**Hand-over after the visit: spindle for a maker of CNC routers**

The customer builds routers that cut wood, plastics and aluminium. They want an air-cooled square spindle that bolts flat to the vertical slide, nose down. They expect to take 3,000 a year.

**Fixed by their machine**
- Mounting face: eight M8 threads, 10 mm usable depth, in two rows 30 mm apart. The first pair is 30 mm from the body's front end, then pitches of 28, 35 and 35 mm.
- Drive: three-phase, 220 V at 400 Hz, constant volts per hertz, 10 A at most. It reads a 110 °C motor thermistor.
- Cable: one plug with three phases, two thermistor poles and earth, held by two M4 screws. It arrives from the rear, on the side away from the slide. There is no other supply.
- Tools: ER20 collets and nuts to ISO 15488, shanks to 13 mm, changed by hand with two spanners. Users pull the nut to 80 N·m.

**Targets**
- 2.2 kW at 24,000 rpm, usable from 6,000 rpm, for continuous work.
- Cutting force: 300 N sideways, 35 mm beyond the shaft's nose, and 200 N along the axis.
- Run-out in the collet taper: 0.01 mm at most.
- Room: 100 mm wide, 160 mm high with the connector, 330 mm long with the collet nut.
- Mass: 10.5 kg at most.
- Fine dust and chips all day: motor chamber to IP54.
- No opening over moving parts may pass a 12 mm finger.
- Their workshop must be able to change bearings without disturbing the wiring.

**Our means:** a machine shop with grinding and balancing, a motor winding line, and the usual outside suppliers of castings, forgings, extrusions, mouldings, pressings, sheet work, sintered parts, rubber, coatings and catalogue parts.

## Design

**What the numbers ask for**

At 24,000 rpm, 2.2 kW is 2,200 / (2π × 400) = 0.88 N·m. That torque is small; speed, heat and the overhung cutter are harder. The cutter's 300 N acts 35 mm beyond the nose, so the front bearings see a long lever. Dust rules out blowing cooling air through the motor.

**A motor for this drive**

At 400 Hz only two poles give 24,000 rpm; four would give 12,000. The drive holds volts per hertz and has no rotor feedback, so I choose an induction motor with a cast cage.

The rotor is 39.4 mm in diameter and 85 mm long, in a 40 mm stator bore, leaving a 0.3 mm gap. Shear at its surface is 0.88 / (2 × rotor volume of 104 cm³) = 4.2 kPa, which is modest, though only the heat test can show that air cooling is enough. The length limit has room for this stack. The stator has 18 slots and the rotor 16 bars, skewed by one stator slot.

Both cores are stamped from 0.35 mm electrical steel. The cage is die-cast A380 with closed bar slots. This alloy conducts worse than pure aluminium, so slip and rotor heat rise; if the load test shows too much of either, the cage must be cast in purer aluminium.

**Getting heat out without letting dust in**

One option is a plain body inside a sheet shroud. At 100 mm overall, a 90 mm body and two 2.5 mm shroud walls leave 2.5 mm of air each side: 2 × 2.5 × 103 = 515 mm². Air led over the top would have to get past the connector. A square section round a circular motor already has spare corners. Four ducts there give about 980 mm² within 90 mm.

So the body is a 6063-T6 extrusion, 90 × 103 × 166 mm, with the ducts in its section. In iron it would weigh about 2.5 kg more. The extra height puts 12.5 mm of metal between bore and mounting face, enough for blind M8 holes drilled 12 mm deep.

A separately powered fan would cool better at low speed, but the plug has no pole left for it. The fan therefore sits on the shaft. If losses are 400 W, an estimate to be tested, a 20 K air rise needs about 17 l/s, or 17 m/s in the ducts. The cover's grille is open over about 1,200 mm², more than the ducts. An inlet ring ends 1.5 mm from the blades. Bearing-unit flanges are cut away at the corners, so the ducts stay open.

**Holding the cutter stiffly**

Two 7005 angular contact bearings stand back to back in front and take thrust both ways. Set directly together, their pressure centres would be 21.6 mm apart. An 8 mm spacer pair makes that 29.6 mm. If the pair alone carried the cutter, the front bearing would see 300 × 110.3 / 29.6 = 1.1 kN, against 1.4 kN without spacers.

Boring their seat in the body would save a piece. But aluminium outgrows a steel ring by 47 × 11e-6 × 40 = 0.02 mm at 40 K, about twice the seat's whole tolerance of 0.011 mm. A forged C45 housing carries them instead.

The rear 6002 slides in its own steel seat under a wave spring, because a 50 K rise lengthens the shaft by about 0.1 mm between bearings.

The shaft is 42CrMo4, nitrided and ground. Bending is highest at the 23 mm neck over the 13.25 mm tool bore: 300 N × 74 mm / 1,063 mm³ = 21 MPa. Journals, shoulders and collet taper are ground in one holding, for the run-out.

**Sealing at 24,000 rpm**

A rubbing lip would run at over 40 m/s on the 32 to 42 mm diameters here. I use labyrinths. In front, the nut that clamps the bearings turns inside the cap with 0.4 mm radial gaps. At the rear, the seat's spout stands between the fan's skirt and its hub.

**Leads and connector**

The leads rise through a sleeve filled with silicone, which closes the chamber. A 5.5 mm deep well in the body takes part of their slack and the earth terminal, keeping the connector low. The slack lies in one turn, so the contact insert can be drawn 45 mm out for repair. A die-cast hood stands on a laser-cut plate, with nitrile gaskets above and below.

**Making 3,000 a year**

- The extrusion needs rounded voids and stock in the bore.
- Fan and cover are moulded in PA6-GF30, with draft and even walls. The fan is moulded over a steel hub, so the nut clamps no nylon.
- Housing and rear seat are forged, turned and ground, with seat and spigot finished together.
- Cap, labyrinth nut and fan hub are turned from bar.
- Slot insulation and gaskets are cut on steel-rule dies.

Bearings, collet, collet nut, contacts, thermistor, wave spring, rear lock nut and screws are bought.

**Order of assembly**

1. Wind, lace and varnish the stator. Heat the body and push the stator in from the front to its step. Bring the leads up and seal them.
2. Shrink the cast rotor on the shaft, grind and balance it. Add the rear bearing and lock nut, then housing, front bearings, spacers, cap and labyrinth nut.
3. Slide this unit in from the front. Fit the rear seat with its spring, then the fan.
4. Fit earth lead, gasket and connector, and coil the slack as the connector is set down.
5. Trim the running balance, then fit cover, rating plate, collet and nut.

**Check against the brief**

The model that follows has neither the longer core nor the exchange shaft unit named below. Both hold up its release: the core until the test at 6,000 rpm has settled the length, the exchange unit, though made of the same pieces, until its balance has been tested with the fan refitted.

- Mounting pattern: met; eight M8 in rows 30 mm apart, at 30, 58, 93 and 128 mm from the front end, drilled 12 mm for 10 mm of thread.
- Plug and thermistor: met; five poles and earth, two M4 screws, 110 °C thermistor, and a socket that faces the rear, opposite the slide.
- ER20, 13 mm shanks: met; the bore behind the taper is 13.25 mm.
- Nut torque, 80 N·m: shaft stress met, about 66 MPa at the spanner flats, taken as a 21 mm tube, against a shear yield of about 375 MPa for quenched and tempered 42CrMo4. The flats are only 1 mm deep, so their wear under the spanner is to be tested.
- 2.2 kW at 24,000 rpm: power to be tested, speed missed under load. The synchronous speed is 24,000 rpm, and slip takes a little off. The customer has still to say whether that will do, or whether the drive may go slightly above 400 Hz.
- Drive current, 10 A: to be tested. I expect 8 A, which needs efficiency times power factor of 0.72.
- Continuous work from 6,000 rpm: to be tested. Airflow there is about a quarter, while full torque draws nearly the same current. The thermistor protects the winding, but long heavy cuts at low speed may trip it. If they do, the core must grow longer and be wound with fewer turns of thicker wire, so that the same torque makes less heat; whether the 31 mm of length still free is enough has to be worked out, and the longer core adds mass.
- Cutting forces: shaft stress met; the 21 MPa in bending, tripled for the notch, is 63 MPa against a fatigue limit of about 400 MPa, and the 200 N thrust adds under 1 MPa; bearing life and temperature to be tested. Preload rises as the shaft warms, so each bearing pair is selected to suit its measured journal.
- Run-out, 0.01 mm: to be tested on each shaft unit.
- Room: met; 90 mm wide, 142 mm high over the hood's ears, 299 mm long.
- Mass: met; specified at 9.3 kg, with the pieces estimated at 7.8 kg, to be weighed.
- IP54: to be tested; the labyrinths are open gaps and depend on the nose pointing down.
- Finger guard: met; the thickest round probe the grille passes is 8.5 mm, through its eye. A finger fits the duct outlets at the front, but the fan lies more than 166 mm behind them.
- Bearing change: wiring met; with cover, fan and four flange screws off, the shaft leaves forward with all three bearings, and the wiring stays. Doing it in the customer's workshop is missed: a new front pair must be picked to suit the journal, the cap's spigot ground to suit the pair, and the balance trimmed again. We must supply the whole shaft unit for exchange, with new bearings and its own fan, balanced together and marked, since the fan's two flats also let it go on half a turn round; it costs more than loose bearings, and whether the balance survives refitting the fan is to be tested.

design.py (build123d, millimetres) builds the pieces and their assembly, and ends with product, the parts list, where each made piece names the folder of its shop programs. Its other words: bodies: what moves as one, the first standing still; joins: how the copies of a body hold; joints: a tree, each at 0 in the pose drawn; after: joints that move first; holds_by: the pair that keeps a setting, or hand, or load; flexible: thin and springy; stops: copies that meet at the end of a range; order: each copy with the way it comes from, and how far; show: about six seconds of the product at work; stands: false if it is held, hung or bolted down; mounted: what a wall, door or bench holds; comes_out: pulls right out; along: threaded on before the wire is fixed; part_of: the larger machine; in_place: wound, tied or threaded where it sits; yearly: how many are made in a year; spec: the ratings, loads, sizes and flows of such a product; harnesses: wires and cables with their ends, holds and runs, cut to length; tolerances: datums, sizes and fits that matter, by piece. Part 1 of 2:

FILE: design.py
"""Air-cooled square CNC spindle: 2.2 kW, 220 V, 400 Hz, 24,000 rpm, ER20."""
from math import copysign, cos, radians, sin, tan

from build123d import *


# Body. Names that end in _Y are stations along the axis, from the body's rear face toward the nose.
WIDTH, HEIGHT, LENGTH, EDGE = 90, 103, 166, 1.6
BORE, BACK_BORE, MOUTH_BORE, MOUTH_L = 78, 76, 78.5, 9  # H7; the stator passes freely through the mouth and stops on the step behind
DUCT_X, DUCT_Z, DUCT_WALL, DUCT_R, DUCT_INNER_R = 25, 31, 3.5, 2.5, 12
MOUNT_HOLES = [(x, LENGTH - back) for x in (-15, 15) for back in (30, 58, 93, 128)]
MOUNT_DEPTH, END_DEPTH, TOP_DEPTH, EARTH_DEPTH, RIVET_DEPTH = 12, 15, 12, 8.5, 6  # drilled depths
PLATE_Y, PLATE_W, PLATE_L, PLATE_T, PLATE_R, PLATE_HOLE = 126.5, 47, 73, 0.5, 2, 2.3
RIVET_PITCH = (42, 67)
CLEAR = {3: 3.4, 4: 4.5, 5: 5.5}  # ISO 273 clearance holes

# Fan cover; heights from its rim
COVER_WALL, COVER_DRAFT, DOME_ANGLE, DOME_H = 2.5, 1, 30, 45
RING_D, RING_BORE, RING_H, GRILLE_H, RING_R = 67.5, 53.5, 46.7, 43.5, 0.7
GRILLE_BANDS, GRILLE_EYE, SPOKES, SPOKE_W = [(7.3, 16.8), (19.2, 24.6)], 8.5, 8, 2.4
COVER_SCREWS, COVER_SEAT, COVER_WELL = [(0, 45), (0, -45)], 29, 8.5
BOSS_D, WELL_BOSS_D = 8, 12
INLET_D, INLET_WALL, INLET_GAP = 50, 1.8, 1.5  # a ring that leads the air from the grille to the blades

# Motor: two poles, 18 slots, 16 bars
CORE_Y, CORE_L, CORE_BORE, CORE_SHRINK, CORE_EDGE, AIR_GAP = 48, 85, 40, 0.1, 0.4, 0.3
SLOTS, SLOT_IN, SLOT_OUT, SLOT_W, SLOT_MOUTH, SLOT_R = 18, 21, 30.5, 4.2, 2.2, 1
LINER_T, LINER_CUFF, WEDGE_LAP, WEDGE_R = 0.25, 2, 3, 0.6  # the wedge is a U of the same paper, which laps inside the liner
HEAD_IN, HEAD_OUT, HEAD_L, HEAD_GAP, HEAD_R = 21.8, 35, 19.5, 2.5, 3.5
ROTOR_D, ROTOR_BORE, ROTOR_SHRINK = CORE_BORE - 2 * AIR_GAP, 22, 0.04
BARS, BAR_D, BAR_CIRCLE, END_RING_D, END_RING_BORE, END_RING_L = 16, 4.2, 33.6, 38.6, 27, 6
SKEW = 360 / SLOTS  # the bars turn through one stator slot
NIBS, NIB_CIRCLE, NIB_D, NIB_L = 8, 33, 3.5, 4  # cast on each end ring, and clipped to balance the rotor
SENSOR_D, SENSOR_L = 2.5, 6
HEAD_MID, HEAD_END = (HEAD_IN + HEAD_OUT) / 2, HEAD_GAP + HEAD_L

# Front bearing unit
FLANGE_W, FLANGE_H, FLANGE_T, FLANGE_R = 89, 60, 11, 6
FLANGE_D, FLANGE_PITCH, FLANGE_CBORE = 82, (76, 47), (9.5, 5.5)
NOSE_D, NOSE_L = 77, 42
SPIGOT_L = 8  # the spigots of housing and rear seat are k5, a transition fit in the body
FRONT_BORE, FRONT_OD, FRONT_B, BALL_D, BALLS = 25, 47, 12, 6.4, 15  # bearing 7005 in JS5
FRONT_FIT = 0.003  # its journal is js4; each pair is picked by its marked sizes to sit 0 to 0.004 tight there and free in the housing
FRONT_Y, SPACER_L, INNER_SPACER, OUTER_SPACER = 165, 8, (31, 25.04), (46.94, 40)
CAP_D, CAP_T, CAP_CIRCLE, CAP_SCREWS, CAP_CBORE, CAP_DEPTH = 70, 7, 58, 6, (8, 4.4), 12
CAP_NIP, RING_LAND = 0.04, 42  # the cap's spigot is ground to suit, so that it bears on the outer ring before the cap seats
MAZE_STEPS, MAZE_GAP, MAZE_END_GAP = [(32, 5.5), (38, 8.5), (42, 18)], 0.4, 1  # (diameter, end) of the labyrinth nut
PILOT_D, PILOT_L, RUN_OUT = 25.02, 5.5, 3  # its ground bore centres it on the journal; its thread is shorter than the shaft's neck
HOOK_W, HOOK_DEPTH, HOOK_L, HOOK_R, LOCK_AT = 5, 4, 7, 1.6, 14  # two slots for a hook spanner, two locking screws
TRIM_PITCH, TRIM_DEPTH = (24, 24), 7  # four M3 holes for the set screws that trim the running spindle to G2.5
MAZE_Y, CAP_Y = FRONT_Y + 2 * FRONT_B + SPACER_L, LENGTH + NOSE_L - CAP_T
MAZE_L = MAZE_STEPS[-1][1]

# Rear bearing unit and fan
REAR_BORE, REAR_OD, REAR_B, REAR_Y, REAR_PLAY, WAVE_H = 15, 32, 9, 7, 0.01, 1.6  # bearing 6002; its outer ring slides in H6
REAR_FIT = 0.0025  # its journal is js4; C3 clearance leaves room for the inner ring, which the rotor warms
REAR_LAND, REAR_BALL_D, REAR_BALLS = 20.4, 4.8, 9
LOCK_D, LOCK_B = 25, 8  # lock nut M15 x 1
SEAT_W, SEAT_H, SEAT_T, SEAT_R, SEAT_D, SEAT_PITCH = 83, 59, 5, 5, 80, (73, 49)
HUB_D, HUB_L, WEB_T, SPOUT_D, SPOUT_L = 42, 17, 4, 25, 4  # the fan's skirt runs round the spout, its hub inside it: a labyrinth
FAN_D, FAN_T, FAN_BOSS, FAN_BOSS_L, FAN_EYE, SKIRT_T, BLADES, BLADE_H, BLADE_T = 62, 2.5, 21, 12, 44, 2, 9, 22, 2
FAN_HUB, FAN_HUB_L, FAN_HUB_GROOVE, KNURL = 16, 19.5, (14.5, 12, 14), (8, 18)  # the steel hub takes the nut's whole force
TAIL_D, TAIL_FLATS, TAIL_PLAY, FLATS_PLAY = 11, 9, 0.02, 0.06
STUD_D, STUD_ROOT, STUD_L, STUD_CENTRE, STUD_SUNK = 8, 6.2, 10.5, 3, 2  # M8
SPRING_Y, STEP_Y, FAN_HUB_Y, SPOUT_Y = REAR_Y - WAVE_H, REAR_Y + REAR_B, REAR_Y - LOCK_B - 2, -SEAT_T - SPOUT_L
FAN_Y, FAN_NUT_Y = SPOUT_Y - MAZE_END_GAP, FAN_HUB_Y - FAN_HUB_L
STUD_Y, TAIL_Y = FAN_NUT_Y + STUD_SUNK, FAN_NUT_Y - STUD_L

# Shaft and the lips that run close to it
REAR_STEP_D, ROTOR_STEP_D, FRONT_STEP_D, LIP_GAP = 19, 25.5, 30, 0.5
FRONT_LIP_D, REAR_LIP_D = FRONT_STEP_D + 2 * LIP_GAP, FAN_HUB + 2 * MAZE_GAP
CREST = 0.06  # the M15 and M25 threads are 6g, so much under size: the bearings slide over them
LEAD_IN, LEAD_IN_L = 0.4, 0.75  # a 15 degree cone begins each journal

# ER20 chuck, collet and nut to ISO 15488, thread M25 x 1.5
NOSE_Y, ER_D, ER_ANGLE, ER_THREAD, ER_PITCH, ER_THREAD_L = 241.5, 20, 8, 25, 1.5, 14
TOOL_BORE, TOOL_DEPTH, NECK_D, NECK_FLATS, FLATS_L, RELIEF_W = 13.25, 40, 23, 21, 12, 2
COLLET_L, COLLET_D, COLLET_OUT, COLLET_CONE, COLLET_GROOVE, SHANK_D = 31.5, 21, 11.2, 4.8, (17.4, 2.8), 8
NUT_D, NUT_L, NUT_FLATS, NUT_CORNERS, NUT_ROUND_L, NUT_HEX_L, NUT_TURN = 34, 19, 30, 32, 5, 7, 30
LIP_D, LIP_OFFSET, LIP_FROM, LIP_TO = 20.6, 0.8, 12.7, 13.8
BALANCE_D, BALANCE_DEPTH, BALANCE_R, BALANCE_ANGLE = 3, 2, 12, 48  # three holes offset the lip's weight
BALANCE_HOLES = [(-BALANCE_R * cos(radians(k * BALANCE_ANGLE)), BALANCE_R * sin(radians(k * BALANCE_ANGLE))) for k in (-1, 0, 1)]
NUT_Y = NOSE_Y + COLLET_OUT - NUT_L

# Connector; the hood's sizes run from the middle of its sole under the flange face
BASE_Y, BASE_W, BASE_L, BASE_T, BASE_R, BASE_PITCH = 25, 50, 48, 4, 3, (40.5, 39.5)
GASKET_T, GASKET_FITTED = 1, 0.8  # under the base and under the hood
WINDOW_Y, WINDOW_W, WINDOW_L, WINDOW_R = 30.5, 22, 19, 7
HOOD_Y, HOOD_W, HOOD_L, HOOD_H, HOOD_R, HOOD_WALL = 13.5, 26, 33, 31.7, 4.5, 2.5
EAR_T, EAR_X, EAR_Z, EAR_R, SOCKET_Z = 7, 17.8, 10.7, 3.8, 19
COLLAR_L, COLLAR_H, COLLAR_FLAT, COLLAR_ANGLE, COLLAR_R, COLLAR_WALL = 5, 23, 19, 35, 9.5, 1.9
RECESS_DEPTH, TUNNEL_L, TUNNEL_DRAFT, TUNNEL_PLAY, FIXING_Y, FIXING_CBORE = 4.5, 8, 3, 0.1, 8.5, (5.8, 3.1)
GROOVE_AT, GROOVE_W, GROOVE_DEPTH, SEAL_CORD = -3, 1.4, 0.75, 1
MARK_X, MARK_Z, MARK_D = 8.6, 3, 3
HOOD_SCREWS, HOOD_DEPTH, HOOD_SINK, SOLE_STOCK = [(x, y) for x in (-9.5, 9.5) for y in (3.5, 29.5)], 7.5, 6.8, 0.8
INSERT_W, INSERT_H, INSERT_L, INSERT_TAIL, INSERT_R = 17, 16, 13, 12, 1.5
POLES = [(-5.8, -3.7), (0, -3.7), (5.8, -3.7), (-5.8, 3.7), (5.8, 3.7), (0, 5.2)]  # U, V, W, sensor, sensor, earth
CONTACT_D, CONTACT_L, CONTACT_SUNK, EARTH_SUNK, ENTRY_D = 2.8, 19, 2, 0.5, 3  # the earth contact meets the plug first
CONTACT_BORE, LAND_D, SLIT_W, SLIT_L = 2.05, 1.9, 0.4, 8  # the plug's 2 mm pin spreads the land at the mouth
BEAD_D, BEAD_FROM, BEAD_TO, LANCE_W, LANCE_L = 3.4, 10, 12, 1.4, 6  # two lances of the insert click in behind each contact's bead
POWER_BARREL, SENSOR_BARREL, BARREL_L = (2.6, 1.45), (1.9, 0.8), 5  # (outside, bore) for leads of 1 and 0.25 mm2
BLOCK_W, BLOCK_H, BLOCK_L = 5.5, 6.5, 6  # the earth contact's solid block, which the insert screw draws against the hood's bare roof
INSERT_BACK = RECESS_DEPTH + INSERT_TAIL
BASE_Z = HEIGHT + GASKET_FITTED
HOOD_Z = BASE_Z + BASE_T + GASKET_FITTED

# Wiring; angles on the winding's rear head run from the top toward +x
WELL_W, WELL_L, WELL_R, WELL_DEPTH, WELL_EDGE = 38, 26, 8, 5.5, 0.5  # a well under the base, for the earth terminal and the leads' slack
LEAD_HOLE, LEAD_HOLE_D, EARTH_HOLE = (5, 24), 10.2, (13.5, 36)  # the leads rise behind the winding
SLEEVE_D, SLEEVE_BORE, SLEEVE_L, SLEEVE_PROUD = 10, 9, 11, 1  # it covers both edges of the hole
PHASES_D, PAIR_D, LACING_T, LACING_ARC, VARNISH = 4.3, 2.7, 0.3, 5, 0.05  # the two sleeved bundles, and the cord that is hitched round them
PHASES_AT, SENSOR_AT, LEAD_SLANT = -90, 110, 25  # where the leads come out of the head, and how steeply
PHASE_LACINGS, SENSOR_LACINGS = (-60, -20), (80, 40)  # each passes between two coil sides
COIL_R, COIL_RISE, COIL_PITCH, PAIR_DROP, EARTH_DROP = 7.5, 7, 9.5, 3.4, 6  # the slack lies in one turn: phases on top, then the sensor pair, then earth
EARTH_BIGHT, RISER_Y, PAIR_RISER_X = 16, 41.5, 3  # earth has a longer bight in the well; it and the pair rise between the hood's rear screws
LUG_D, LUG_T, LUG_L, LUG_BARREL, LOCK_WASHER_T = 8, 0.8, 12, 3.2, 0.9  # DIN 46234 4-1
PINS, PIN_D, PIN_L, PIN_DEPTH = [(-12, 8), (12, 8)], 2, 10, 7.5  # they keep gasket and base from sliding onto the coiled leads
PIN_HOLE, PIN_HOLE_DEPTH, BASE_PINS = 2.3, 2.2, [(x, y - BASE_Y) for x, y in PINS]
WELL_Z = HEIGHT - WELL_DEPTH

UP = (Align.CENTER, Align.CENTER, Align.MIN)
DOWN = (Align.CENTER, Align.CENTER, Align.MAX)


def slope(degrees):
    return tan(radians(degrees))


def corners(pitch):
    return [(sx * pitch[0] / 2, sy * pitch[1] / 2) for sx, sy in ((1, 1), (-1, 1), (-1, -1), (1, -1))]


def circle_of(diameter, count):
    return [(diameter / 2 * cos(radians(360 * k / count)), diameter / 2 * sin(radians(360 * k / count))) for k in range(count)]


def socket_d(depth):
    """Diameter of the ER20 taper at a depth behind the shaft's mouth."""
    return ER_D - 2 * depth * slope(ER_ANGLE)


def cone_d(depth):
    """Diameter of the 30 degree cone at a depth behind the collet's face."""
    return COLLET_D - 2 * (COLLET_CONE - depth) * slope(30)


ER_DEPTH = (ER_D - TOOL_BORE) / 2 / slope(ER_ANGLE)  # the taper runs into the bore that clears a 13 mm shank

# Turned outlines as (diameter, z); reliefs as (diameter, from, to)
SHAFT_CENTRE = [(0, TAIL_Y + STUD_CENTRE / 2 / slope(30)), (STUD_CENTRE, TAIL_Y)]
SHAFT_STUD, STUD_RELIEF = [(STUD_ROOT, TAIL_Y), (STUD_D, TAIL_Y + 0.9), (STUD_D, STUD_Y)], (STUD_ROOT, STUD_Y - RELIEF_W, STUD_Y)
FAN_SEAT = [(TAIL_D - 1, STUD_Y), (TAIL_D - TAIL_PLAY, STUD_Y + 0.5), (TAIL_D - TAIL_PLAY, FAN_HUB_Y)]
REAR_THREAD = [(13.6, FAN_HUB_Y), (REAR_BORE - CREST, FAN_HUB_Y + 0.7), (REAR_BORE - CREST, REAR_Y - 1)]
REAR_JOURNAL = [(REAR_BORE - LEAD_IN, REAR_Y + 0.3), (REAR_BORE, REAR_Y + 0.3 + LEAD_IN_L), (REAR_BORE, STEP_Y), (REAR_STEP_D, STEP_Y)]
ROTOR_SEAT = [(REAR_STEP_D, CORE_Y - 6), (ROTOR_BORE + ROTOR_SHRINK, CORE_Y - 1), (ROTOR_BORE + ROTOR_SHRINK, CORE_Y + CORE_L)]
SHAFT_COLLAR = [(ROTOR_STEP_D, CORE_Y + CORE_L), (ROTOR_STEP_D, FRONT_Y - 12), (FRONT_STEP_D, FRONT_Y - 8)]
PILOT_Y = MAZE_Y + PILOT_L
FRONT_JOURNAL = [(FRONT_STEP_D, FRONT_Y), (FRONT_BORE, FRONT_Y), (FRONT_BORE, PILOT_Y - LEAD_IN_L), (FRONT_BORE - LEAD_IN, PILOT_Y)]
SHAFT_NOSE = [(ER_THREAD - CREST, PILOT_Y + RUN_OUT - 1), (ER_THREAD - CREST, NOSE_Y - 1), (ER_THREAD - 2, NOSE_Y)]  # both threads lie on one helix
SHAFT_RELIEFS = [(TAIL_D - 0.4, FAN_HUB_Y - RELIEF_W, FAN_HUB_Y), (13.5, REAR_JOURNAL[0][1] - RELIEF_W, REAR_JOURNAL[0][1]),
                 (REAR_BORE - 0.4, STEP_Y - RELIEF_W, STEP_Y), (ROTOR_BORE - 0.4, CORE_Y + CORE_L - RELIEF_W, CORE_Y + CORE_L),
                 (FRONT_BORE - 0.4, FRONT_Y, FRONT_Y + RELIEF_W), (NECK_D, PILOT_Y, PILOT_Y + RUN_OUT), (NECK_D, MAZE_Y + MAZE_L, NOSE_Y - ER_THREAD_L)]
BODY_BORE = [(MOUTH_BORE + 1, LENGTH), (MOUTH_BORE, LENGTH - 0.5), (MOUTH_BORE, LENGTH - MOUTH_L), (BORE, LENGTH - MOUTH_L - 1),
             (BORE, CORE_Y), (BACK_BORE, CORE_Y)]
FLATS_Y = (MAZE_Y + MAZE_L + NOSE_Y - ER_THREAD_L) / 2
SHOULDER, CAP_SEAT = FRONT_Y - LENGTH, CAP_Y - LENGTH - CAP_NIP
HOUSING_SPIGOT = [(MOUTH_BORE - 1, -SPIGOT_L), (MOUTH_BORE, 1 - SPIGOT_L), (MOUTH_BORE, 0)]
HOUSING_NOSE = [(NOSE_D - 3, NOSE_L), (NOSE_D, NOSE_L - 1.5), (NOSE_D, FLANGE_T)]
HOUSING_BORE = [(CAP_D + 0.4, NOSE_L), (CAP_D + 0.4, CAP_SEAT), (FRONT_OD + 1, CAP_SEAT), (FRONT_OD, CAP_SEAT - 1), (FRONT_OD, SHOULDER),
                (RING_LAND, SHOULDER), (RING_LAND, SHOULDER - 1), (FRONT_LIP_D, SHOULDER - 1), (FRONT_LIP_D, -SPIGOT_L)]
HOUSING_RELIEF = (FRONT_OD + 0.6, SHOULDER, SHOULDER + RELIEF_W)
CAP_REACH = MAZE_Y - CAP_Y
CAP_OUTSIDE = [(FRONT_OD - 0.7, CAP_REACH), (FRONT_OD - 0.1, CAP_REACH + 0.3), (FRONT_OD - 0.1, 0), (CAP_D - 1, 0), (CAP_D, 0.5), (CAP_D, CAP_T)]
MAZE = [(d, z) for (d, end), start in zip(MAZE_STEPS, [0] + [end for _, end in MAZE_STEPS]) for z in (start, end)]
CAP_MAZE = [(d + 2 * MAZE_GAP, min(max(z - MAZE_END_GAP, 1) + CAP_REACH, CAP_T)) for d, z in MAZE]  # a stepped labyrinth
CAP_RECESS = [(RING_LAND, CAP_REACH), (RING_LAND, CAP_REACH + 1)]
MAZE_PILOT, MAZE_RELIEF = [(PILOT_D + 0.6, 0), (PILOT_D, 0.3), (PILOT_D, PILOT_L)], (FRONT_BORE + 0.6, PILOT_L, PILOT_L + RUN_OUT)
SEAT_HUB = [(HUB_D - 2, HUB_L), (HUB_D, HUB_L - 1), (HUB_D, WEB_T), (BACK_BORE - 1, WEB_T), (BACK_BORE, WEB_T - 1), (BACK_BORE, 0)]
SEAT_SPOUT = [(SPOUT_D - 1, SPOUT_Y), (SPOUT_D, SPOUT_Y + 0.5), (SPOUT_D, -SEAT_T)]
SEAT_BORE = [(REAR_OD + 1, HUB_L), (REAR_OD + REAR_PLAY, HUB_L - 1), (REAR_OD + REAR_PLAY, SPRING_Y), (LOCK_D + 2 * LIP_GAP, SPRING_Y),
             (LOCK_D + 2 * LIP_GAP, FAN_HUB_Y + 1), (REAR_LIP_D, FAN_HUB_Y + 1), (REAR_LIP_D, SPOUT_Y)]  # open to the motor, shut toward the fan
FAN_HUB_OUTSIDE = [(FAN_HUB - 0.6, 0), (FAN_HUB, 0.3), (FAN_HUB, FAN_HUB_L)]
NUT_OUTSIDE = [(NUT_D - 1, 0), (NUT_D, 0.5), (NUT_D, NUT_ROUND_L), (NUT_CORNERS, NUT_ROUND_L + 4), (NUT_CORNERS, NUT_L - 1), (NUT_FLATS - 1, NUT_L)]
NUT_RELIEF, NUT_GROOVE = (ER_THREAD + 0.4, LIP_FROM - 3, LIP_FROM), (23, LIP_TO, LIP_TO + 1.6)
NUT_SEAT = [(cone_d(NUT_L - NUT_GROOVE[2]), NUT_GROOVE[2]), (cone_d(0.4), NUT_L - 0.4), (cone_d(0.4), NUT_L)]


def turned(outline):
    """A solid of revolution about Z from (diameter, z) points."""
    with BuildPart() as solid:
        with BuildSketch(Plane.XZ):
            Polygon(*[(d / 2, z) for d, z in outline], align=None)
        revolve(axis=Axis.Z)
    return solid.part


def ring(outside, inside, start, end):
    return turned([(inside, start), (outside, start), (outside, end), (inside, end)])


def outer_section():
    with BuildSketch() as section:
        Rectangle(WIDTH, HEIGHT)
        chamfer(section.vertices(), EDGE)
    return section.sketch


def body_section(bore):
    """The extrusion: a round motor chamber and an air duct in each corner."""
    with BuildSketch() as ducts:
        Rectangle(WIDTH - 2 * DUCT_WALL, HEIGHT - 2 * DUCT_WALL)
        Rectangle(2 * DUCT_X, HEIGHT, mode=Mode.SUBTRACT)
        Rectangle(WIDTH, 2 * DUCT_Z, mode=Mode.SUBTRACT)
        fillet(ducts.vertices().sort_by_distance((0, 0, 0))[4:], DUCT_R)
        fillet(ducts.vertices().sort_by_distance((0, 0, 0))[:4], DUCT_INNER_R)
    with BuildSketch() as section:
        add(outer_section())
        add(ducts.sketch, mode=Mode.SUBTRACT)
        Circle(bore / 2, mode=Mode.SUBTRACT)
    return section.sketch


def well_outline():
    with BuildSketch() as outline:
        RectangleRounded(WELL_W, WELL_L, WELL_R)
    return outline.sketch


def make_body():
    with BuildPart() as body:
        with BuildSketch(Plane.XZ):
            add(body_section(BACK_BORE))
        extrude(amount=-LENGTH)
        chamfer(body.edges().group_by(Axis.Y)[0].sort_by(SortBy.LENGTH)[-1], 0.5)
        add(turned([(0, LENGTH), *BODY_BORE, (0, CORE_Y)]), rotation=(-90, 0, 0), mode=Mode.SUBTRACT)
        extrude(Pos(0, WINDOW_Y, HEIGHT / 2) * well_outline(), amount=-WELL_DEPTH, mode=Mode.SUBTRACT)
        chamfer(body.faces().sort_by(Axis.Z)[-1].inner_wires().edges(), WELL_EDGE)
        with Locations(Plane.XZ):
            with Locations(*corners(SEAT_PITCH), *COVER_SCREWS):
                Hole(2, END_DEPTH)
        with Locations(-Plane.XZ.offset(-LENGTH)):
            with Locations(*corners(FLANGE_PITCH)):
                Hole(2.5, END_DEPTH)
        with Locations((0, 0, HEIGHT / 2)):
            with Locations(*[(x, BASE_Y + y) for x, y in corners(BASE_PITCH)]):
                Hole(2, TOP_DEPTH)
            with Locations(*[(x, PLATE_Y + y) for x, y in corners(RIVET_PITCH)]):
                Hole(1, RIVET_DEPTH)
            with Locations(*PINS):
                Hole(PIN_D / 2, PIN_DEPTH)
        with Locations((0, 0, HEIGHT / 2 - WELL_DEPTH)):
            with Locations(EARTH_HOLE):
                Hole(2, EARTH_DEPTH)
            with Locations(LEAD_HOLE):
                CounterSinkHole(LEAD_HOLE_D / 2, LEAD_HOLE_D / 2 + 0.5, HEIGHT / 2, 90)
        with Locations(*[(x, y, -HEIGHT / 2) for x, y in MOUNT_HOLES]):  # eight M8 x 10 for the machine's slide
            Cylinder(4, MOUNT_DEPTH, align=UP, mode=Mode.SUBTRACT)
        with Locations((0, CORE_Y + CORE_L / 2, -HEIGHT / 2)):  # the stator's set screw
            Cylinder(2.5, HEIGHT / 2, align=UP, mode=Mode.SUBTRACT)
    return body.part


def cover_form(wall):
    """The cover's outside, or with a wall the room inside it."""
    dome = DOME_H - wall / cos(radians(DOME_ANGLE))
    rim, well = RING_D - 2 * wall, RING_BORE + 2 * wall
    with BuildPart() as crown:
        add(turned([(0, 0), (RING_D + 80, 0), (RING_D + 80, dome - 40 * slope(DOME_ANGLE)), (rim, dome + wall * slope(DOME_ANGLE)),
                    (rim - 0.4, RING_H - wall), (well, RING_H - wall), (well - 0.4, GRILLE_H - wall), (0, GRILLE_H - wall)]))
        if not wall:
            fillet(crown.edges().filter_by(GeomType.CIRCLE).sort_by(SortBy.RADIUS)[:4], RING_R)
    with BuildPart() as form:
        with BuildSketch():
            Rectangle(WIDTH - 2 * wall, HEIGHT - 2 * wall)
            chamfer(vertices(), EDGE - 0.4 * wall)
        extrude(amount=RING_H + 1, taper=COVER_DRAFT)
        add(crown.part, mode=Mode.INTERSECT)
    return form.part


def make_fan_cover():
    inlet, root = BLADE_H - FAN_Y + INLET_GAP, GRILLE_H - COVER_WALL
    with BuildPart() as bosses:
        with Locations(*COVER_SCREWS):
            add(turned([(0, 0), (BOSS_D, 0), (BOSS_D + 0.9, COVER_SEAT - COVER_WALL), (WELL_BOSS_D, COVER_SEAT - COVER_WALL),
                        (WELL_BOSS_D + 0.6, DOME_H), (0, DOME_H)]))
        with BuildSketch():
            with GridLocations(0, HEIGHT - 2 * COVER_WALL - 1, 1, 2):
                Rectangle(6.5, 3)
        extrude(amount=COVER_SEAT, taper=-COVER_DRAFT)
    with BuildSketch(Plane.XY.offset(GRILLE_H)) as windows:
        for inner, outer in reversed(GRILLE_BANDS):
            Circle(outer)
            Circle(inner, mode=Mode.SUBTRACT)
        with PolarLocations(0, SPOKES // 2, angular_range=180):
            Rectangle(RING_D, SPOKE_W, mode=Mode.SUBTRACT)
        fillet(windows.vertices(), 0.6)
        Circle(GRILLE_EYE / 2)
    with BuildPart() as cover:
        add(cover_form(0))
        add(cover_form(COVER_WALL) - bosses.part, mode=Mode.SUBTRACT)
        add(turned([(INLET_D, root), (INLET_D + 0.3, inlet), (INLET_D + 2 * INLET_WALL - 0.3, inlet), (INLET_D + 2 * INLET_WALL, root)]))
        extrude(windows.sketch, amount=-COVER_WALL, taper=2, mode=Mode.SUBTRACT)
        with Locations(*COVER_SCREWS):
            add(turned([(0, 0), (CLEAR[4] + 0.5, 0), (CLEAR[4], COVER_SEAT), (COVER_WELL - 0.3, COVER_SEAT), (COVER_WELL + 0.2, DOME_H), (0, DOME_H)]), mode=Mode.SUBTRACT)
    return cover.part


def fan_hub_blank():
    with BuildPart() as blank:
        add(turned([(0, 0), *FAN_HUB_OUTSIDE, (0, FAN_HUB_L)]))
        add(ring(FAN_HUB, *FAN_HUB_GROOVE), mode=Mode.SUBTRACT)
    return blank.part


def fan_hub_bore():
    with BuildSketch() as bore:  # two flats drive it either way round
        Circle(TAIL_D / 2)
        Rectangle(TAIL_D, TAIL_FLATS, mode=Mode.INTERSECT)
    return bore.sketch


def make_fan_hub():
    with BuildPart() as hub:  # its groove and knurl key it in the fan
        add(fan_hub_blank())
        extrude(fan_hub_bore(), amount=FAN_HUB_L, mode=Mode.SUBTRACT)
    return hub.part


def make_fan():
    skirt = SPOUT_D + 2 * LIP_GAP
    with BuildPart() as fan:
        with BuildSketch():
            with PolarLocations(FAN_D / 4 + 3, BLADES):
                Rectangle(FAN_D / 2, BLADE_T)
        extrude(amount=BLADE_H, taper=0.7)
        add(turned([(0, 0), (FAN_D - 1, 0), (FAN_D - 2, BLADE_H), (FAN_EYE, BLADE_H), (FAN_BOSS + 4, FAN_BOSS_L - 1), (0, FAN_BOSS_L - 1)]), mode=Mode.INTERSECT)
        add(turned([(0, 0), (FAN_D, 0), (FAN_D - 0.2, FAN_T), (FAN_BOSS + 0.5, FAN_T), (FAN_BOSS, FAN_BOSS_L), (0, FAN_BOSS_L)]))
        add(turned([(skirt, 0), (skirt + 0.2, -SPOUT_L), (skirt + 2 * SKIRT_T - 0.2, -SPOUT_L), (skirt + 2 * SKIRT_T, 0)]))
        with Locations((0, 0, FAN_Y - FAN_HUB_Y)):
            add(fan_hub_blank(), mode=Mode.SUBTRACT)
    return fan.part


def slot_section(inset=0, start=SLOT_IN):
    """A stator slot between parallel teeth, from a radius outward, drawn in by an inset."""
    def half(x):
        return SLOT_W / 2 + (x - SLOT_IN) * slope(180 / SLOTS) - inset / cos(radians(180 / SLOTS))
    end = SLOT_OUT - inset
    with BuildSketch() as slot:
        Polygon((start, -half(start)), (end, -half(end)), (end, half(end)), (start, half(start)), align=None)
        fillet(slot.vertices().group_by(Axis.X)[-1], SLOT_R - inset)
    return slot.sketch


def make_stator_core(stock=0):
    with BuildPart() as core:
        with BuildSketch():
            Circle((BORE + CORE_SHRINK) / 2 + stock)
            Circle(CORE_BORE / 2 - stock, mode=Mode.SUBTRACT)
            slot = slot_section()
            with PolarLocations(0, SLOTS):
                add(slot, mode=Mode.SUBTRACT)
            with PolarLocations(CORE_BORE / 2, SLOTS):
                Rectangle(4, SLOT_MOUTH, mode=Mode.SUBTRACT)
        extrude(amount=CORE_L)
        if not stock:  # the ground edge that leads it into the body
            chamfer(core.edges().group_by(Axis.Z)[0].sort_by(SortBy.LENGTH)[-1], CORE_EDGE)
    return core.part


def make_slot_liner():
    with BuildPart() as liner:
        with BuildSketch(Plane.XY.offset(-LINER_CUFF)):
            add(slot_section())
            add(slot_section(LINER_T), mode=Mode.SUBTRACT)
        extrude(amount=CORE_L + 2 * LINER_CUFF)
    return liner.part


def lined_section(inset):
    """The room inside the liner, rounded at the slot's mouth and drawn in by an inset."""
    with BuildSketch() as room:
        add(slot_section(LINER_T + inset, SLOT_IN + inset))
        fillet(room.vertices().group_by(Axis.X)[0], WEDGE_R - inset)
    return room.sketch


def wedge_section():
    with BuildSketch() as section:
        add(lined_section(0))
        add([lined_section(LINER_T), slot_section(0, SLOT_IN + WEDGE_LAP)], mode=Mode.SUBTRACT)
    return section.sketch


def make_slot_wedge():
    with BuildPart() as wedge:
        with BuildSketch(Plane.XY.offset(-LINER_CUFF)):
            add(wedge_section())
        extrude(amount=CORE_L + 2 * LINER_CUFF)
    return wedge.part


def head_section():
    with BuildSketch() as section:
        with Locations((HEAD_IN, -HEAD_GAP)):
            Rectangle(HEAD_OUT - HEAD_IN, HEAD_L, align=(Align.MIN, Align.MAX))
        fillet(section.vertices().sort_by_distance((0, 0, 0))[1:], HEAD_R)
    return section.sketch


def out_of_head(angle):
    """A place on the rear head's end; its z slants out of the copper, along the head toward the top."""
    return Rot(0, 0, angle - 90) * Pos(HEAD_MID, 0, -HEAD_END) * Rot(copysign(90 + LEAD_SLANT, angle), 0, 0)


def make_winding():
    with BuildPart() as winding:  # with the aramid papers that part the phases in both heads
        with BuildSketch(Plane.XY.offset(-HEAD_GAP)):
            bundle = slot_section(LINER_T, SLOT_IN + WEDGE_LAP) + lined_section(LINER_T)
            with PolarLocations(0, SLOTS):
                add(bundle)
        extrude(amount=CORE_L + 2 * HEAD_GAP)
        with BuildSketch(Plane.XZ):
            add(head_section())
            mirror(about=Plane.ZX.offset(CORE_L / 2))
        revolve(axis=Axis.Z)
        with Locations(out_of_head(SENSOR_AT)):  # the thermistor's bed, between the turns
            Cylinder(SENSOR_D / 2, 2 * SENSOR_L, mode=Mode.SUBTRACT)
    return winding.part


def make_phase_lacing(bundle=PHASES_D):
    varnished, laced = (offset(head_section(), amount) for amount in (VARNISH, LACING_T))
    with BuildPart() as lacing:  # one turn round the head and a hitch round the leads
        with BuildSketch(Plane.XZ.rotated((0, 0, -LACING_ARC / 2))):
            add(laced)
            with Locations((HEAD_MID, -HEAD_END - LACING_T - bundle / 2)):
                Circle(bundle / 2 + LACING_T)
                Circle(bundle / 2, mode=Mode.SUBTRACT)
            add(varnished, mode=Mode.SUBTRACT)
        revolve(axis=Axis.Z, revolution_arc=LACING_ARC)
    return lacing.part


def make_sensor_lacing():
    return make_phase_lacing(PAIR_D)


def rotor_bar():
    section = Pos(BAR_CIRCLE / 2, 0) * Face(Wire.make_circle(BAR_D / 2))
    return Solid.extrude_linear_with_rotation(section, (0, 0, 0), (0, 0, CORE_L), SKEW)


def make_rotor_core(stock=0):
    with BuildPart() as core:
        add(ring(ROTOR_D + 2 * stock, ROTOR_BORE - 2 * stock, 0, CORE_L))
        with PolarLocations(0, BARS):
            add(rotor_bar(), mode=Mode.SUBTRACT)
    return core.part


def make_rotor_cage():
    with BuildPart() as cage:
        add(turned([(END_RING_BORE, 0), (END_RING_D, 0), (END_RING_D - 0.6, -END_RING_L), (END_RING_BORE + 1, -END_RING_L)]))
        fillet(cage.edges().group_by(Axis.Z)[0], 0.6)
        with BuildSketch(Plane.XY.offset(-END_RING_L)):
            with PolarLocations(NIB_CIRCLE / 2, NIBS):
                Circle(NIB_D / 2)
        extrude(amount=-NIB_L, taper=5)
        mirror(about=Plane.XY.offset(CORE_L / 2))
        with PolarLocations(0, BARS):
            add(rotor_bar())
    return cage.part


def make_shaft():
    with BuildPart() as shaft:
        add(turned([*SHAFT_CENTRE, *SHAFT_STUD, *FAN_SEAT, *REAR_THREAD, *REAR_JOURNAL, *ROTOR_SEAT, *SHAFT_COLLAR, *FRONT_JOURNAL, *SHAFT_NOSE,
                    (ER_D, NOSE_Y), (TOOL_BORE, NOSE_Y - ER_DEPTH), (TOOL_BORE, NOSE_Y - TOOL_DEPTH), (0, NOSE_Y - TOOL_DEPTH)]))
        for root, start, end in [STUD_RELIEF, *SHAFT_RELIEFS]:
            add(ring(root + 3, root, start, end), mode=Mode.SUBTRACT)
        for across, middle, length in ((NECK_FLATS, FLATS_Y, FLATS_L), (TAIL_FLATS - FLATS_PLAY, FAN_HUB_Y - FAN_HUB_L / 2, FAN_HUB_L)):
            with Locations((0, across / 2 + 2, middle), (0, -across / 2 - 2, middle)):
                Box(NECK_D, 4, length, mode=Mode.SUBTRACT)
    return shaft.part


def flange_outline(width, height, radius, disc):
    """A disc that shuts the motor chamber and two lugs that leave the ducts open."""
    with BuildSketch() as outline:
        RectangleRounded(width, height, radius)
        Circle(disc / 2)
        fillet(outline.vertices().sort_by(lambda v: abs(v.X))[:4], 9)
    return outline.sketch


def make_front_housing():
    with BuildPart() as housing:
        extrude(flange_outline(FLANGE_W, FLANGE_H, FLANGE_R, FLANGE_D), amount=FLANGE_T)
        with Locations(*[(x, y, FLANGE_T) for x, y in corners(FLANGE_PITCH)]):
            CounterBoreHole(CLEAR[5] / 2, FLANGE_CBORE[0] / 2, FLANGE_CBORE[1])
        add(turned([(0, -SPIGOT_L), *HOUSING_SPIGOT, *HOUSING_NOSE[::-1], (0, NOSE_L)]))
        add(turned([(0, NOSE_L), *HOUSING_BORE, (0, -SPIGOT_L)]), mode=Mode.SUBTRACT)
        add(ring(HOUSING_RELIEF[0], 0, *HOUSING_RELIEF[1:]), mode=Mode.SUBTRACT)
        with Locations(*[(x, y, CAP_SEAT) for x, y in circle_of(CAP_CIRCLE, CAP_SCREWS)]):
            Hole(2, CAP_DEPTH)
    return housing.part


def make_front_cap():
    with BuildPart() as cap:
        add(turned([*CAP_OUTSIDE, *CAP_MAZE[::-1], *CAP_RECESS[::-1]]))
        with Locations(*[(x, y, CAP_T) for x, y in circle_of(CAP_CIRCLE, CAP_SCREWS)]):
            CounterBoreHole(CLEAR[4] / 2, CAP_CBORE[0] / 2, CAP_CBORE[1])
    return cap.part


def hook_slots():
    with BuildSketch() as slots:
        with PolarLocations(MAZE[-1][0] / 2, 2):
            RectangleRounded(2 * HOOK_DEPTH, HOOK_W, HOOK_R)
    return slots.sketch


def make_labyrinth_nut():
    with BuildPart() as nut:  # M25 x 1.5
        add(turned([*MAZE_PILOT[::-1], *MAZE, (FRONT_BORE, MAZE_L), (FRONT_BORE, MAZE_RELIEF[2])]))
        add(ring(MAZE_RELIEF[0], 0, *MAZE_RELIEF[1:]), mode=Mode.SUBTRACT)
        extrude(Pos(0, 0, MAZE_L) * hook_slots(), amount=-HOOK_L, mode=Mode.SUBTRACT)
        with Locations(*[(x, y, MAZE_L) for x, y in corners(TRIM_PITCH)]):
            Hole(1.5, TRIM_DEPTH)
        with Locations(Pos(0, 0, LOCK_AT) * Rot(90, 0, 0)):
            Hole(2)
    return nut.part


def make_inner_spacer():
    return ring(*INNER_SPACER, 0, SPACER_L)


def make_outer_spacer():
    return ring(*OUTER_SPACER, 0, SPACER_L)


def make_rear_seat():
    with BuildPart() as seat:
        extrude(flange_outline(SEAT_W, SEAT_H, SEAT_R, SEAT_D), amount=-SEAT_T)
        with Locations(*corners(SEAT_PITCH)):
            Hole(CLEAR[4] / 2)
        add(turned([(0, HUB_L), *SEAT_HUB, *SEAT_SPOUT[::-1], (0, SPOUT_Y)]))
        add(turned([(0, HUB_L), *SEAT_BORE, (0, SPOUT_Y)]), mode=Mode.SUBTRACT)
    return seat.part


def base_outline():
    with BuildSketch() as outline:
        RectangleRounded(BASE_W, BASE_L, BASE_R)
        with Locations((0, WINDOW_Y - BASE_Y)):
            RectangleRounded(WINDOW_W, WINDOW_L, WINDOW_R, mode=Mode.SUBTRACT)
        with Locations(*corners(BASE_PITCH)):
            Circle(CLEAR[4] / 2, mode=Mode.SUBTRACT)
    return outline.sketch


def make_connector_base():
    with BuildPart() as base:
        extrude(base_outline(), amount=BASE_T)
        with Locations(*[Pos(x, y + HOOD_Y - BASE_Y) * Rot(180, 0, 0) for x, y in HOOD_SCREWS]):
            CounterSinkHole(CLEAR[3] / 2, HOOD_SINK / 2, counter_sink_angle=90)
        with Locations(*BASE_PINS):
            Cylinder(PIN_HOLE / 2, PIN_HOLE_DEPTH, align=UP, mode=Mode.SUBTRACT)
    return base.part


def make_gasket():
    with BuildPart() as gasket:
        with BuildSketch():
            add(base_outline())
            add(Pos(0, WINDOW_Y - BASE_Y) * well_outline(), mode=Mode.SUBTRACT)
            with Locations(*BASE_PINS):
                Circle(PIN_HOLE / 2, mode=Mode.SUBTRACT)
        extrude(amount=GASKET_T)
    return gasket.part


def make_hood_gasket():
    with BuildPart() as gasket:
        with BuildSketch():
            RectangleRounded(HOOD_W, HOOD_L, 1)
            with Locations((0, WINDOW_Y - HOOD_Y - HOOD_L / 2)):
                RectangleRounded(WINDOW_W, WINDOW_L, WINDOW_R, mode=Mode.SUBTRACT)
            with Locations(*[(x, y - HOOD_L / 2) for x, y in HOOD_SCREWS]):
                Circle(CLEAR[3] / 2, mode=Mode.SUBTRACT)
        extrude(amount=GASKET_T)
    return gasket.part


def collar_outline(inset=0):
    """The lozenge that the plug goes over."""
    tip = COLLAR_FLAT / 2 + COLLAR_H / 2 / slope(COLLAR_ANGLE)
    flats = corners((COLLAR_FLAT, COLLAR_H))
    with BuildSketch() as outline:
        Polygon((tip, 0), *flats[:2], (-tip, 0), *flats[2:], align=None)
        fillet(outline.vertices().sort_by(lambda v: abs(v.Y))[:2], COLLAR_R)
        fillet(outline.vertices().sort_by(lambda v: abs(v.Y))[-4:], 5)
        if inset:
            offset(amount=-inset)
    return outline.sketch


def hood_plane(depth):
    """Square to the socket's axis, so far behind the flange face, looking at the plug."""
    return Plane((0, depth, SOCKET_Z), x_dir=(1, 0, 0), z_dir=(0, -1, 0))


def insert_outline(play=0):
    with BuildSketch() as outline:
        RectangleRounded(INSERT_W + 2 * play, INSERT_H + 2 * play, INSERT_R + play)
    return outline.sketch


def hood_mouth():
    """The recess round the insert, and the tunnel for its tail as cored."""
    with BuildPart() as mouth:
        extrude(hood_plane(-COLLAR_L) * collar_outline(COLLAR_WALL), amount=-COLLAR_L - RECESS_DEPTH, taper=TUNNEL_DRAFT)
        extrude(hood_plane(RECESS_DEPTH) * insert_outline(-TUNNEL_PLAY), amount=-TUNNEL_L - 1, taper=TUNNEL_DRAFT)
    return mouth.part


def hood_room():
    """The room in which the leads turn down: under the tunnel, behind it, and between the rear screws."""
    wide, high, behind, back = HOOD_W - 2 * HOOD_WALL, HOOD_H - HOOD_WALL - 0.5, RECESS_DEPTH + TUNNEL_L - 1, HOOD_L - 6.5
    with BuildPart() as room:
        for width, start, end, height in ((wide, EAR_T, back, SOCKET_Z - INSERT_H / 2 - HOOD_WALL), (wide, behind, back, high),
                                          (wide - 9, behind + 4, HOOD_L - HOOD_WALL, high)):
            with BuildSketch(Plane.XY.offset(-1)):
                with Locations((0, start)):
                    RectangleRounded(width, end - start, 2.5, align=(Align.CENTER, Align.MIN))
            extrude(amount=height + 1, taper=1.8)
    return room.part


def hood_casting(stock):
    """The hood as die-cast, with stock on its sole."""
    side, top, sole = EAR_X + EAR_R, HOOD_H - SOCKET_Z, -SOCKET_Z - stock
    with BuildPart() as hood:
        with BuildSketch(hood_plane(EAR_T)) as flange:
            Polygon((-side, sole), (HOOD_W / 2, sole), (HOOD_W / 2, -10.5), (side, -5), (side, EAR_Z + EAR_R), (14, EAR_Z + EAR_R),
                    (11, top), (-10, top), (-side, 4), align=None)
            fillet(flange.vertices().sort_by_distance((side, top, 0))[0], EAR_R)
            fillet(flange.vertices().filter_by(lambda v: sole < v.Y < EAR_Z - 1 or v.Y > 0 and v.X < EAR_X - 1), 2)
        extrude(amount=EAR_T, taper=2)
        with BuildSketch(hood_plane(EAR_T)) as shell:
            with Locations((0, sole)):
                Rectangle(HOOD_W, top - sole, align=(Align.CENTER, Align.MIN))
            fillet(shell.vertices().group_by(Axis.Y)[-1], HOOD_R)
        extrude(amount=EAR_T - HOOD_L, taper=1)
        extrude(hood_plane(0) * collar_outline(), amount=COLLAR_L, taper=2)
        add([hood_mouth(), hood_room()], mode=Mode.SUBTRACT)
        with BuildSketch(Plane.XZ):
            with Locations((-MARK_X, MARK_Z), (MARK_X, MARK_Z)):
                Circle(MARK_D / 2)
        extrude(amount=-0.4, taper=10, mode=Mode.SUBTRACT)
    return hood.part


def make_connector_hood():
    with BuildPart() as hood:
        add(hood_casting(SOLE_STOCK))
        split(bisect_by=Plane.XY)
        with BuildSketch(hood_plane(GROOVE_AT)):
            add(collar_outline(-1))
            add(collar_outline(GROOVE_DEPTH), mode=Mode.SUBTRACT)
        extrude(amount=GROOVE_W / 2, both=True, mode=Mode.SUBTRACT)
        with Locations(hood_plane(0)):
            with Locations((EAR_X, EAR_Z), (-EAR_X, -EAR_Z)):
                Hole(2, EAR_T)
        extrude(hood_plane(RECESS_DEPTH) * insert_outline(TUNNEL_PLAY), amount=-TUNNEL_L - 1, mode=Mode.SUBTRACT)
        with Locations((0, FIXING_Y, HOOD_H)):
            CounterBoreHole(CLEAR[3] / 2, FIXING_CBORE[0] / 2, FIXING_CBORE[1], HOOD_H - SOCKET_Z)
        with Locations(*HOOD_SCREWS):
            Cylinder(1.5, HOOD_DEPTH, align=UP, mode=Mode.SUBTRACT)
    return hood.part


def make_rating_plate():
    with BuildPart() as plate:
        with BuildSketch():
            RectangleRounded(PLATE_W, PLATE_L, PLATE_R)
        extrude(amount=PLATE_T)
        with Locations(*corners(RIVET_PITCH)):
            Hole(PLATE_HOLE / 2)
    return plate.part


# Bought parts

def make_front_outer_ring():
    pitch = (FRONT_BORE + FRONT_OD) / 2
    with BuildPart() as outer:  # its back, with the high shoulder, lies on z = 0
        add(turned([(38.5, 0), (FRONT_OD, 0), (FRONT_OD, FRONT_B), (RING_LAND, FRONT_B), (RING_LAND, FRONT_B / 2), (38.5, FRONT_B / 2)]))
        chamfer(outer.edges().filter_by(GeomType.CIRCLE).group_by(SortBy.RADIUS)[-1], 0.6)
        with Locations((0, 0, FRONT_B / 2)):
            Torus(pitch / 2, BALL_D / 2 + 0.02, mode=Mode.SUBTRACT)
    return outer.part


def make_front_inner_ring():
    pitch = (FRONT_BORE + FRONT_OD) / 2
    with BuildPart() as inner:  # with balls and cage
        add(ring(32.2, FRONT_BORE, 0, FRONT_B))
        chamfer(inner.edges().filter_by(GeomType.CIRCLE).group_by(SortBy.RADIUS)[0], 0.6)
        add(ring(pitch + 1.5, pitch - 1.5, 1, FRONT_B - 1))
        with Locations(*[(x, y, FRONT_B / 2) for x, y in circle_of(pitch, BALLS)]):
            Sphere(BALL_D / 2)
    return inner.part


def make_rear_outer_ring():
    with BuildPart() as outer:  # with its two seals
        add(ring(REAR_OD, REAR_LAND + 0.4, 0, REAR_B))
        chamfer(outer.edges().filter_by(GeomType.CIRCLE), 0.3)
        with Locations((0, 0, REAR_B / 2)):
            Torus((REAR_BORE + REAR_OD) / 4, REAR_BALL_D / 2 + 0.02, mode=Mode.SUBTRACT)
    return outer.part


def make_rear_inner_ring():
    with BuildPart() as inner:  # with its balls
        add(ring(REAR_LAND, REAR_BORE, 0, REAR_B))
        chamfer(inner.edges().filter_by(GeomType.CIRCLE), 0.3)
        with Locations(*[(x, y, REAR_B / 2) for x, y in circle_of((REAR_BORE + REAR_OD) / 2, REAR_BALLS)]):
            Sphere(REAR_BALL_D / 2)
    return inner.part


def make_wave_spring(outside=31.6, inside=26.4, sheet=0.4):
    wave = (WAVE_H - sheet) / 2  # free height 3
    rims = [Edge.make_spline([(x, y, wave + wave * cos(radians(30 * k))) for k, (x, y) in enumerate(circle_of(d, 36))], periodic=True) for d in (inside, outside)]
    with BuildPart() as spring:
        extrude(Face.make_surface_from_curves(*rims), amount=sheet, dir=(0, 0, 1))
    return spring.part


def make_lock_nut():
    with BuildPart() as nut:
        add(turned([(REAR_BORE, 0), (LOCK_D - 4, 0), (LOCK_D, 2), (LOCK_D, LOCK_B), (REAR_BORE, LOCK_B)]))
        with PolarLocations(LOCK_D / 2, 3):
            Box(4, 3, LOCK_B, align=UP, mode=Mode.SUBTRACT)
    return nut.part


def make_fan_nut(flats=13, height=8, flange=17.9):
    with BuildPart() as nut:  # without the teeth under its flange
        with BuildSketch():
            RegularPolygon(flats / 2, 6, major_radius=False)
        extrude(amount=height)
        add(turned([(0, 0), (flange, 0), (flange, 1.2), (flats - 1, 2.5), (0, 2.5)]))
        Hole(STUD_D / 2)
    return nut.part


def make_collet():
    root, back = COLLET_GROOVE[0], COLLET_OUT - COLLET_L
    shoulder = COLLET_OUT - COLLET_CONE
    waist = shoulder - COLLET_GROOVE[1]
    with BuildPart() as collet:  # z = 0 lies in the shaft's mouth
        add(turned([(SHANK_D, back), (socket_d(-back), back), (socket_d(-waist), waist), (root, waist), (root, shoulder),
                    (COLLET_D, shoulder), (cone_d(0), COLLET_OUT), (SHANK_D, COLLET_OUT)]))
        for start, turn in ((back + 4, 0), (back - 4, 30)):  # slit from both ends
            with Locations((0, 0, start)):
                with PolarLocations(0, 3, turn, 180):
                    Box(COLLET_D + 1, 0.5, COLLET_L, align=UP, mode=Mode.SUBTRACT)
    return collet.part


def make_collet_nut():
    with BuildPart() as nut:
        add(turned([(0, 0), *NUT_OUTSIDE, *NUT_SEAT[::-1], (0, NUT_GROOVE[2])]))
        for diameter, start, end in ((ER_THREAD, 0, LIP_FROM), NUT_RELIEF, NUT_GROOVE):
            add(ring(diameter, 0, start, end), mode=Mode.SUBTRACT)
        with Locations((LIP_OFFSET, 0, LIP_FROM)):  # the off-centre lip that draws the collet out
            Cylinder(LIP_D / 2, LIP_TO - LIP_FROM, align=UP, mode=Mode.SUBTRACT)
        with BuildSketch(Plane.XY.offset(NUT_L - NUT_HEX_L)):
            Circle(NUT_D)
            RegularPolygon(NUT_FLATS / 2, 6, major_radius=False, mode=Mode.SUBTRACT)
        extrude(amount=NUT_HEX_L, mode=Mode.SUBTRACT)
        with Locations(*[(x, y, NUT_L) for x, y in BALANCE_HOLES]):
            Hole(BALANCE_D / 2, BALANCE_DEPTH)
    return nut.part

def make_screw(d, length, head, key):
    """A hexagon socket screw; head is its (diameter, z) outline from the shank to the top."""
    top = head[-1][1]
    with BuildPart() as screw:
        add(turned([(0, -length), (0.77 * d, -length), (d, 0.12 * d - length), *head, (0, top)]))
        with BuildSketch(Plane.XY.offset(top)):
            RegularPolygon(key / 2, 6, major_radius=False)
        extrude(amount=-0.5 * d, mode=Mode.SUBTRACT)
    return screw.part


def make_cap_screw(d, length):
    across = 1.5 * d + 1
    return make_screw(d, length, [(d, 0), (across, 0), (across, 0.9 * d), (0.9 * across, d)], max(d - 1, 2.5))


def make_rivet():
    with BuildPart() as rivet:
        with BuildSketch(Plane.XZ):
            with BuildLine():
                TangentArc((0, 1.2), (1.75, 0), tangent=(1, 0))
                Polyline((1.75, 0), (1, 0), (1, -4.4), (0.75, -5), (0, -5), (0, 1.2))
            make_face()
        revolve(axis=Axis.Z)
    return rivet.part


def make_base_pin(lead_in=0.3):
    """Its grooved half is driven into the body; the grooves are left off."""
    with BuildPart() as pin:
        Cylinder(PIN_D / 2, PIN_L, align=UP)
        chamfer(pin.edges().filter_by(GeomType.CIRCLE), lead_in)
    return pin.part


def contact_hollows(length, barrel):
    """A socket with a lead-in and two springy tines, and the bore of the crimp barrel."""
    with BuildPart() as hollows:
        add(turned([(0, 0), (LAND_D + 0.5, 0), (LAND_D, 0.5), (LAND_D, 1.5), (CONTACT_BORE, 2), (CONTACT_BORE, BEAD_FROM), (0, BEAD_FROM)]))
        Box(BEAD_D, SLIT_W, SLIT_L, align=UP)
        add(ring(barrel[1], 0, length - BARREL_L, length))
    return hollows.part


def make_contact(barrel=POWER_BARREL):
    neck = POWER_BARREL[0]
    with BuildPart() as contact:
        add(turned([(0, 0), (CONTACT_D, 0), (CONTACT_D, BEAD_FROM), (BEAD_D, BEAD_FROM + 1), (BEAD_D, BEAD_TO), (neck, BEAD_TO),
                    (neck, BEAD_TO + 1), (barrel[0], BEAD_TO + 1.5), (barrel[0], CONTACT_L), (0, CONTACT_L)]))
        add(contact_hollows(CONTACT_L, barrel), mode=Mode.SUBTRACT)
    return contact.part


def make_sensor_contact():
    return make_contact(SENSOR_BARREL)


def earth_metal():
    """The earth contact's outside, as it lies in the insert; its barrel stands out behind."""
    with BuildPart() as metal:
        with Locations(POLES[-1]):
            add(ring(CONTACT_D, 0, -INSERT_TAIL - BARREL_L, INSERT_L - EARTH_SUNK))
        with Locations((0, INSERT_H / 2 + TUNNEL_PLAY - BLOCK_H / 2, RECESS_DEPTH - FIXING_Y)):
            Box(BLOCK_W, BLOCK_H, BLOCK_L)
    return metal.part


def make_earth_contact():
    mouth = INSERT_L - EARTH_SUNK
    with BuildPart() as contact:
        add(earth_metal())
        with Locations(Pos(*POLES[-1], mouth) * Rot(180, 0, 0)):
            add(contact_hollows(mouth + INSERT_TAIL + BARREL_L, POWER_BARREL), mode=Mode.SUBTRACT)
        with Locations(Pos(0, 0, RECESS_DEPTH - FIXING_Y) * Rot(90, 0, 0)):
            Hole(1.5)
    return contact.part


def contact_cavity():
    """The room for one contact, from the insert's face to its tail, with the two lances."""
    tail, tip, wide = INSERT_L + INSERT_TAIL - CONTACT_SUNK, BEAD_TO + 0.1, BEAD_D + 0.1
    catch = POWER_BARREL[0] / 2 + 0.05
    with BuildPart() as cavity:
        add(turned([(0, -CONTACT_SUNK), (ENTRY_D, -CONTACT_SUNK), (ENTRY_D - 0.6, 0), (CONTACT_D + 0.2, 0), (CONTACT_D + 0.2, BEAD_FROM),
                    (wide, BEAD_FROM + 0.8), (wide, tail), (0, tail)]))
        with Locations((0, 0, tip - 1)):
            Box(LANCE_W + 0.6, wide + 1.7, LANCE_L + 1, align=UP)
        with BuildSketch(Plane.YZ):
            Polygon((catch, tip), (catch + 0.65, tip), (wide / 2 + 0.65, tip + LANCE_L), (wide / 2, tip + LANCE_L), align=None)
            mirror(about=Plane.YZ)
        extrude(amount=LANCE_W / 2, both=True, mode=Mode.SUBTRACT)
    return cavity.part


def make_contact_insert():
    with BuildPart() as insert:
        extrude(insert_outline(), amount=INSERT_L, taper=0.6)
        fillet(insert.edges().group_by(Axis.Z)[-1], 0.4)
        extrude(insert_outline(), amount=-INSERT_TAIL)
        Box(INSERT_W + 3, INSERT_H - 4, 2, align=UP)  # shoulders that bear on the recess's floor
        with BuildSketch(Plane.XY.offset(INSERT_L)):  # creepage slits between the poles
            with GridLocations(POLES[2][0], 0, 2, 1):
                Rectangle(1.1, INSERT_H)
            Rectangle(INSERT_W, 1.1)
            with Locations((0, -INSERT_H / 2)):  # polarising keyway
                Rectangle(2.8, 2)
        extrude(amount=-2.5, mode=Mode.SUBTRACT)
        with Locations(*[Pos(x, y, INSERT_L - CONTACT_SUNK) * Rot(180, 0, 0) for x, y in POLES[:-1]]):
            add(contact_cavity(), mode=Mode.SUBTRACT)
        add(earth_metal(), mode=Mode.SUBTRACT)
        with Locations((*POLES[-1], INSERT_L)):
            Hole(ENTRY_D / 2, EARTH_SUNK + SLIT_L)
    return insert.part
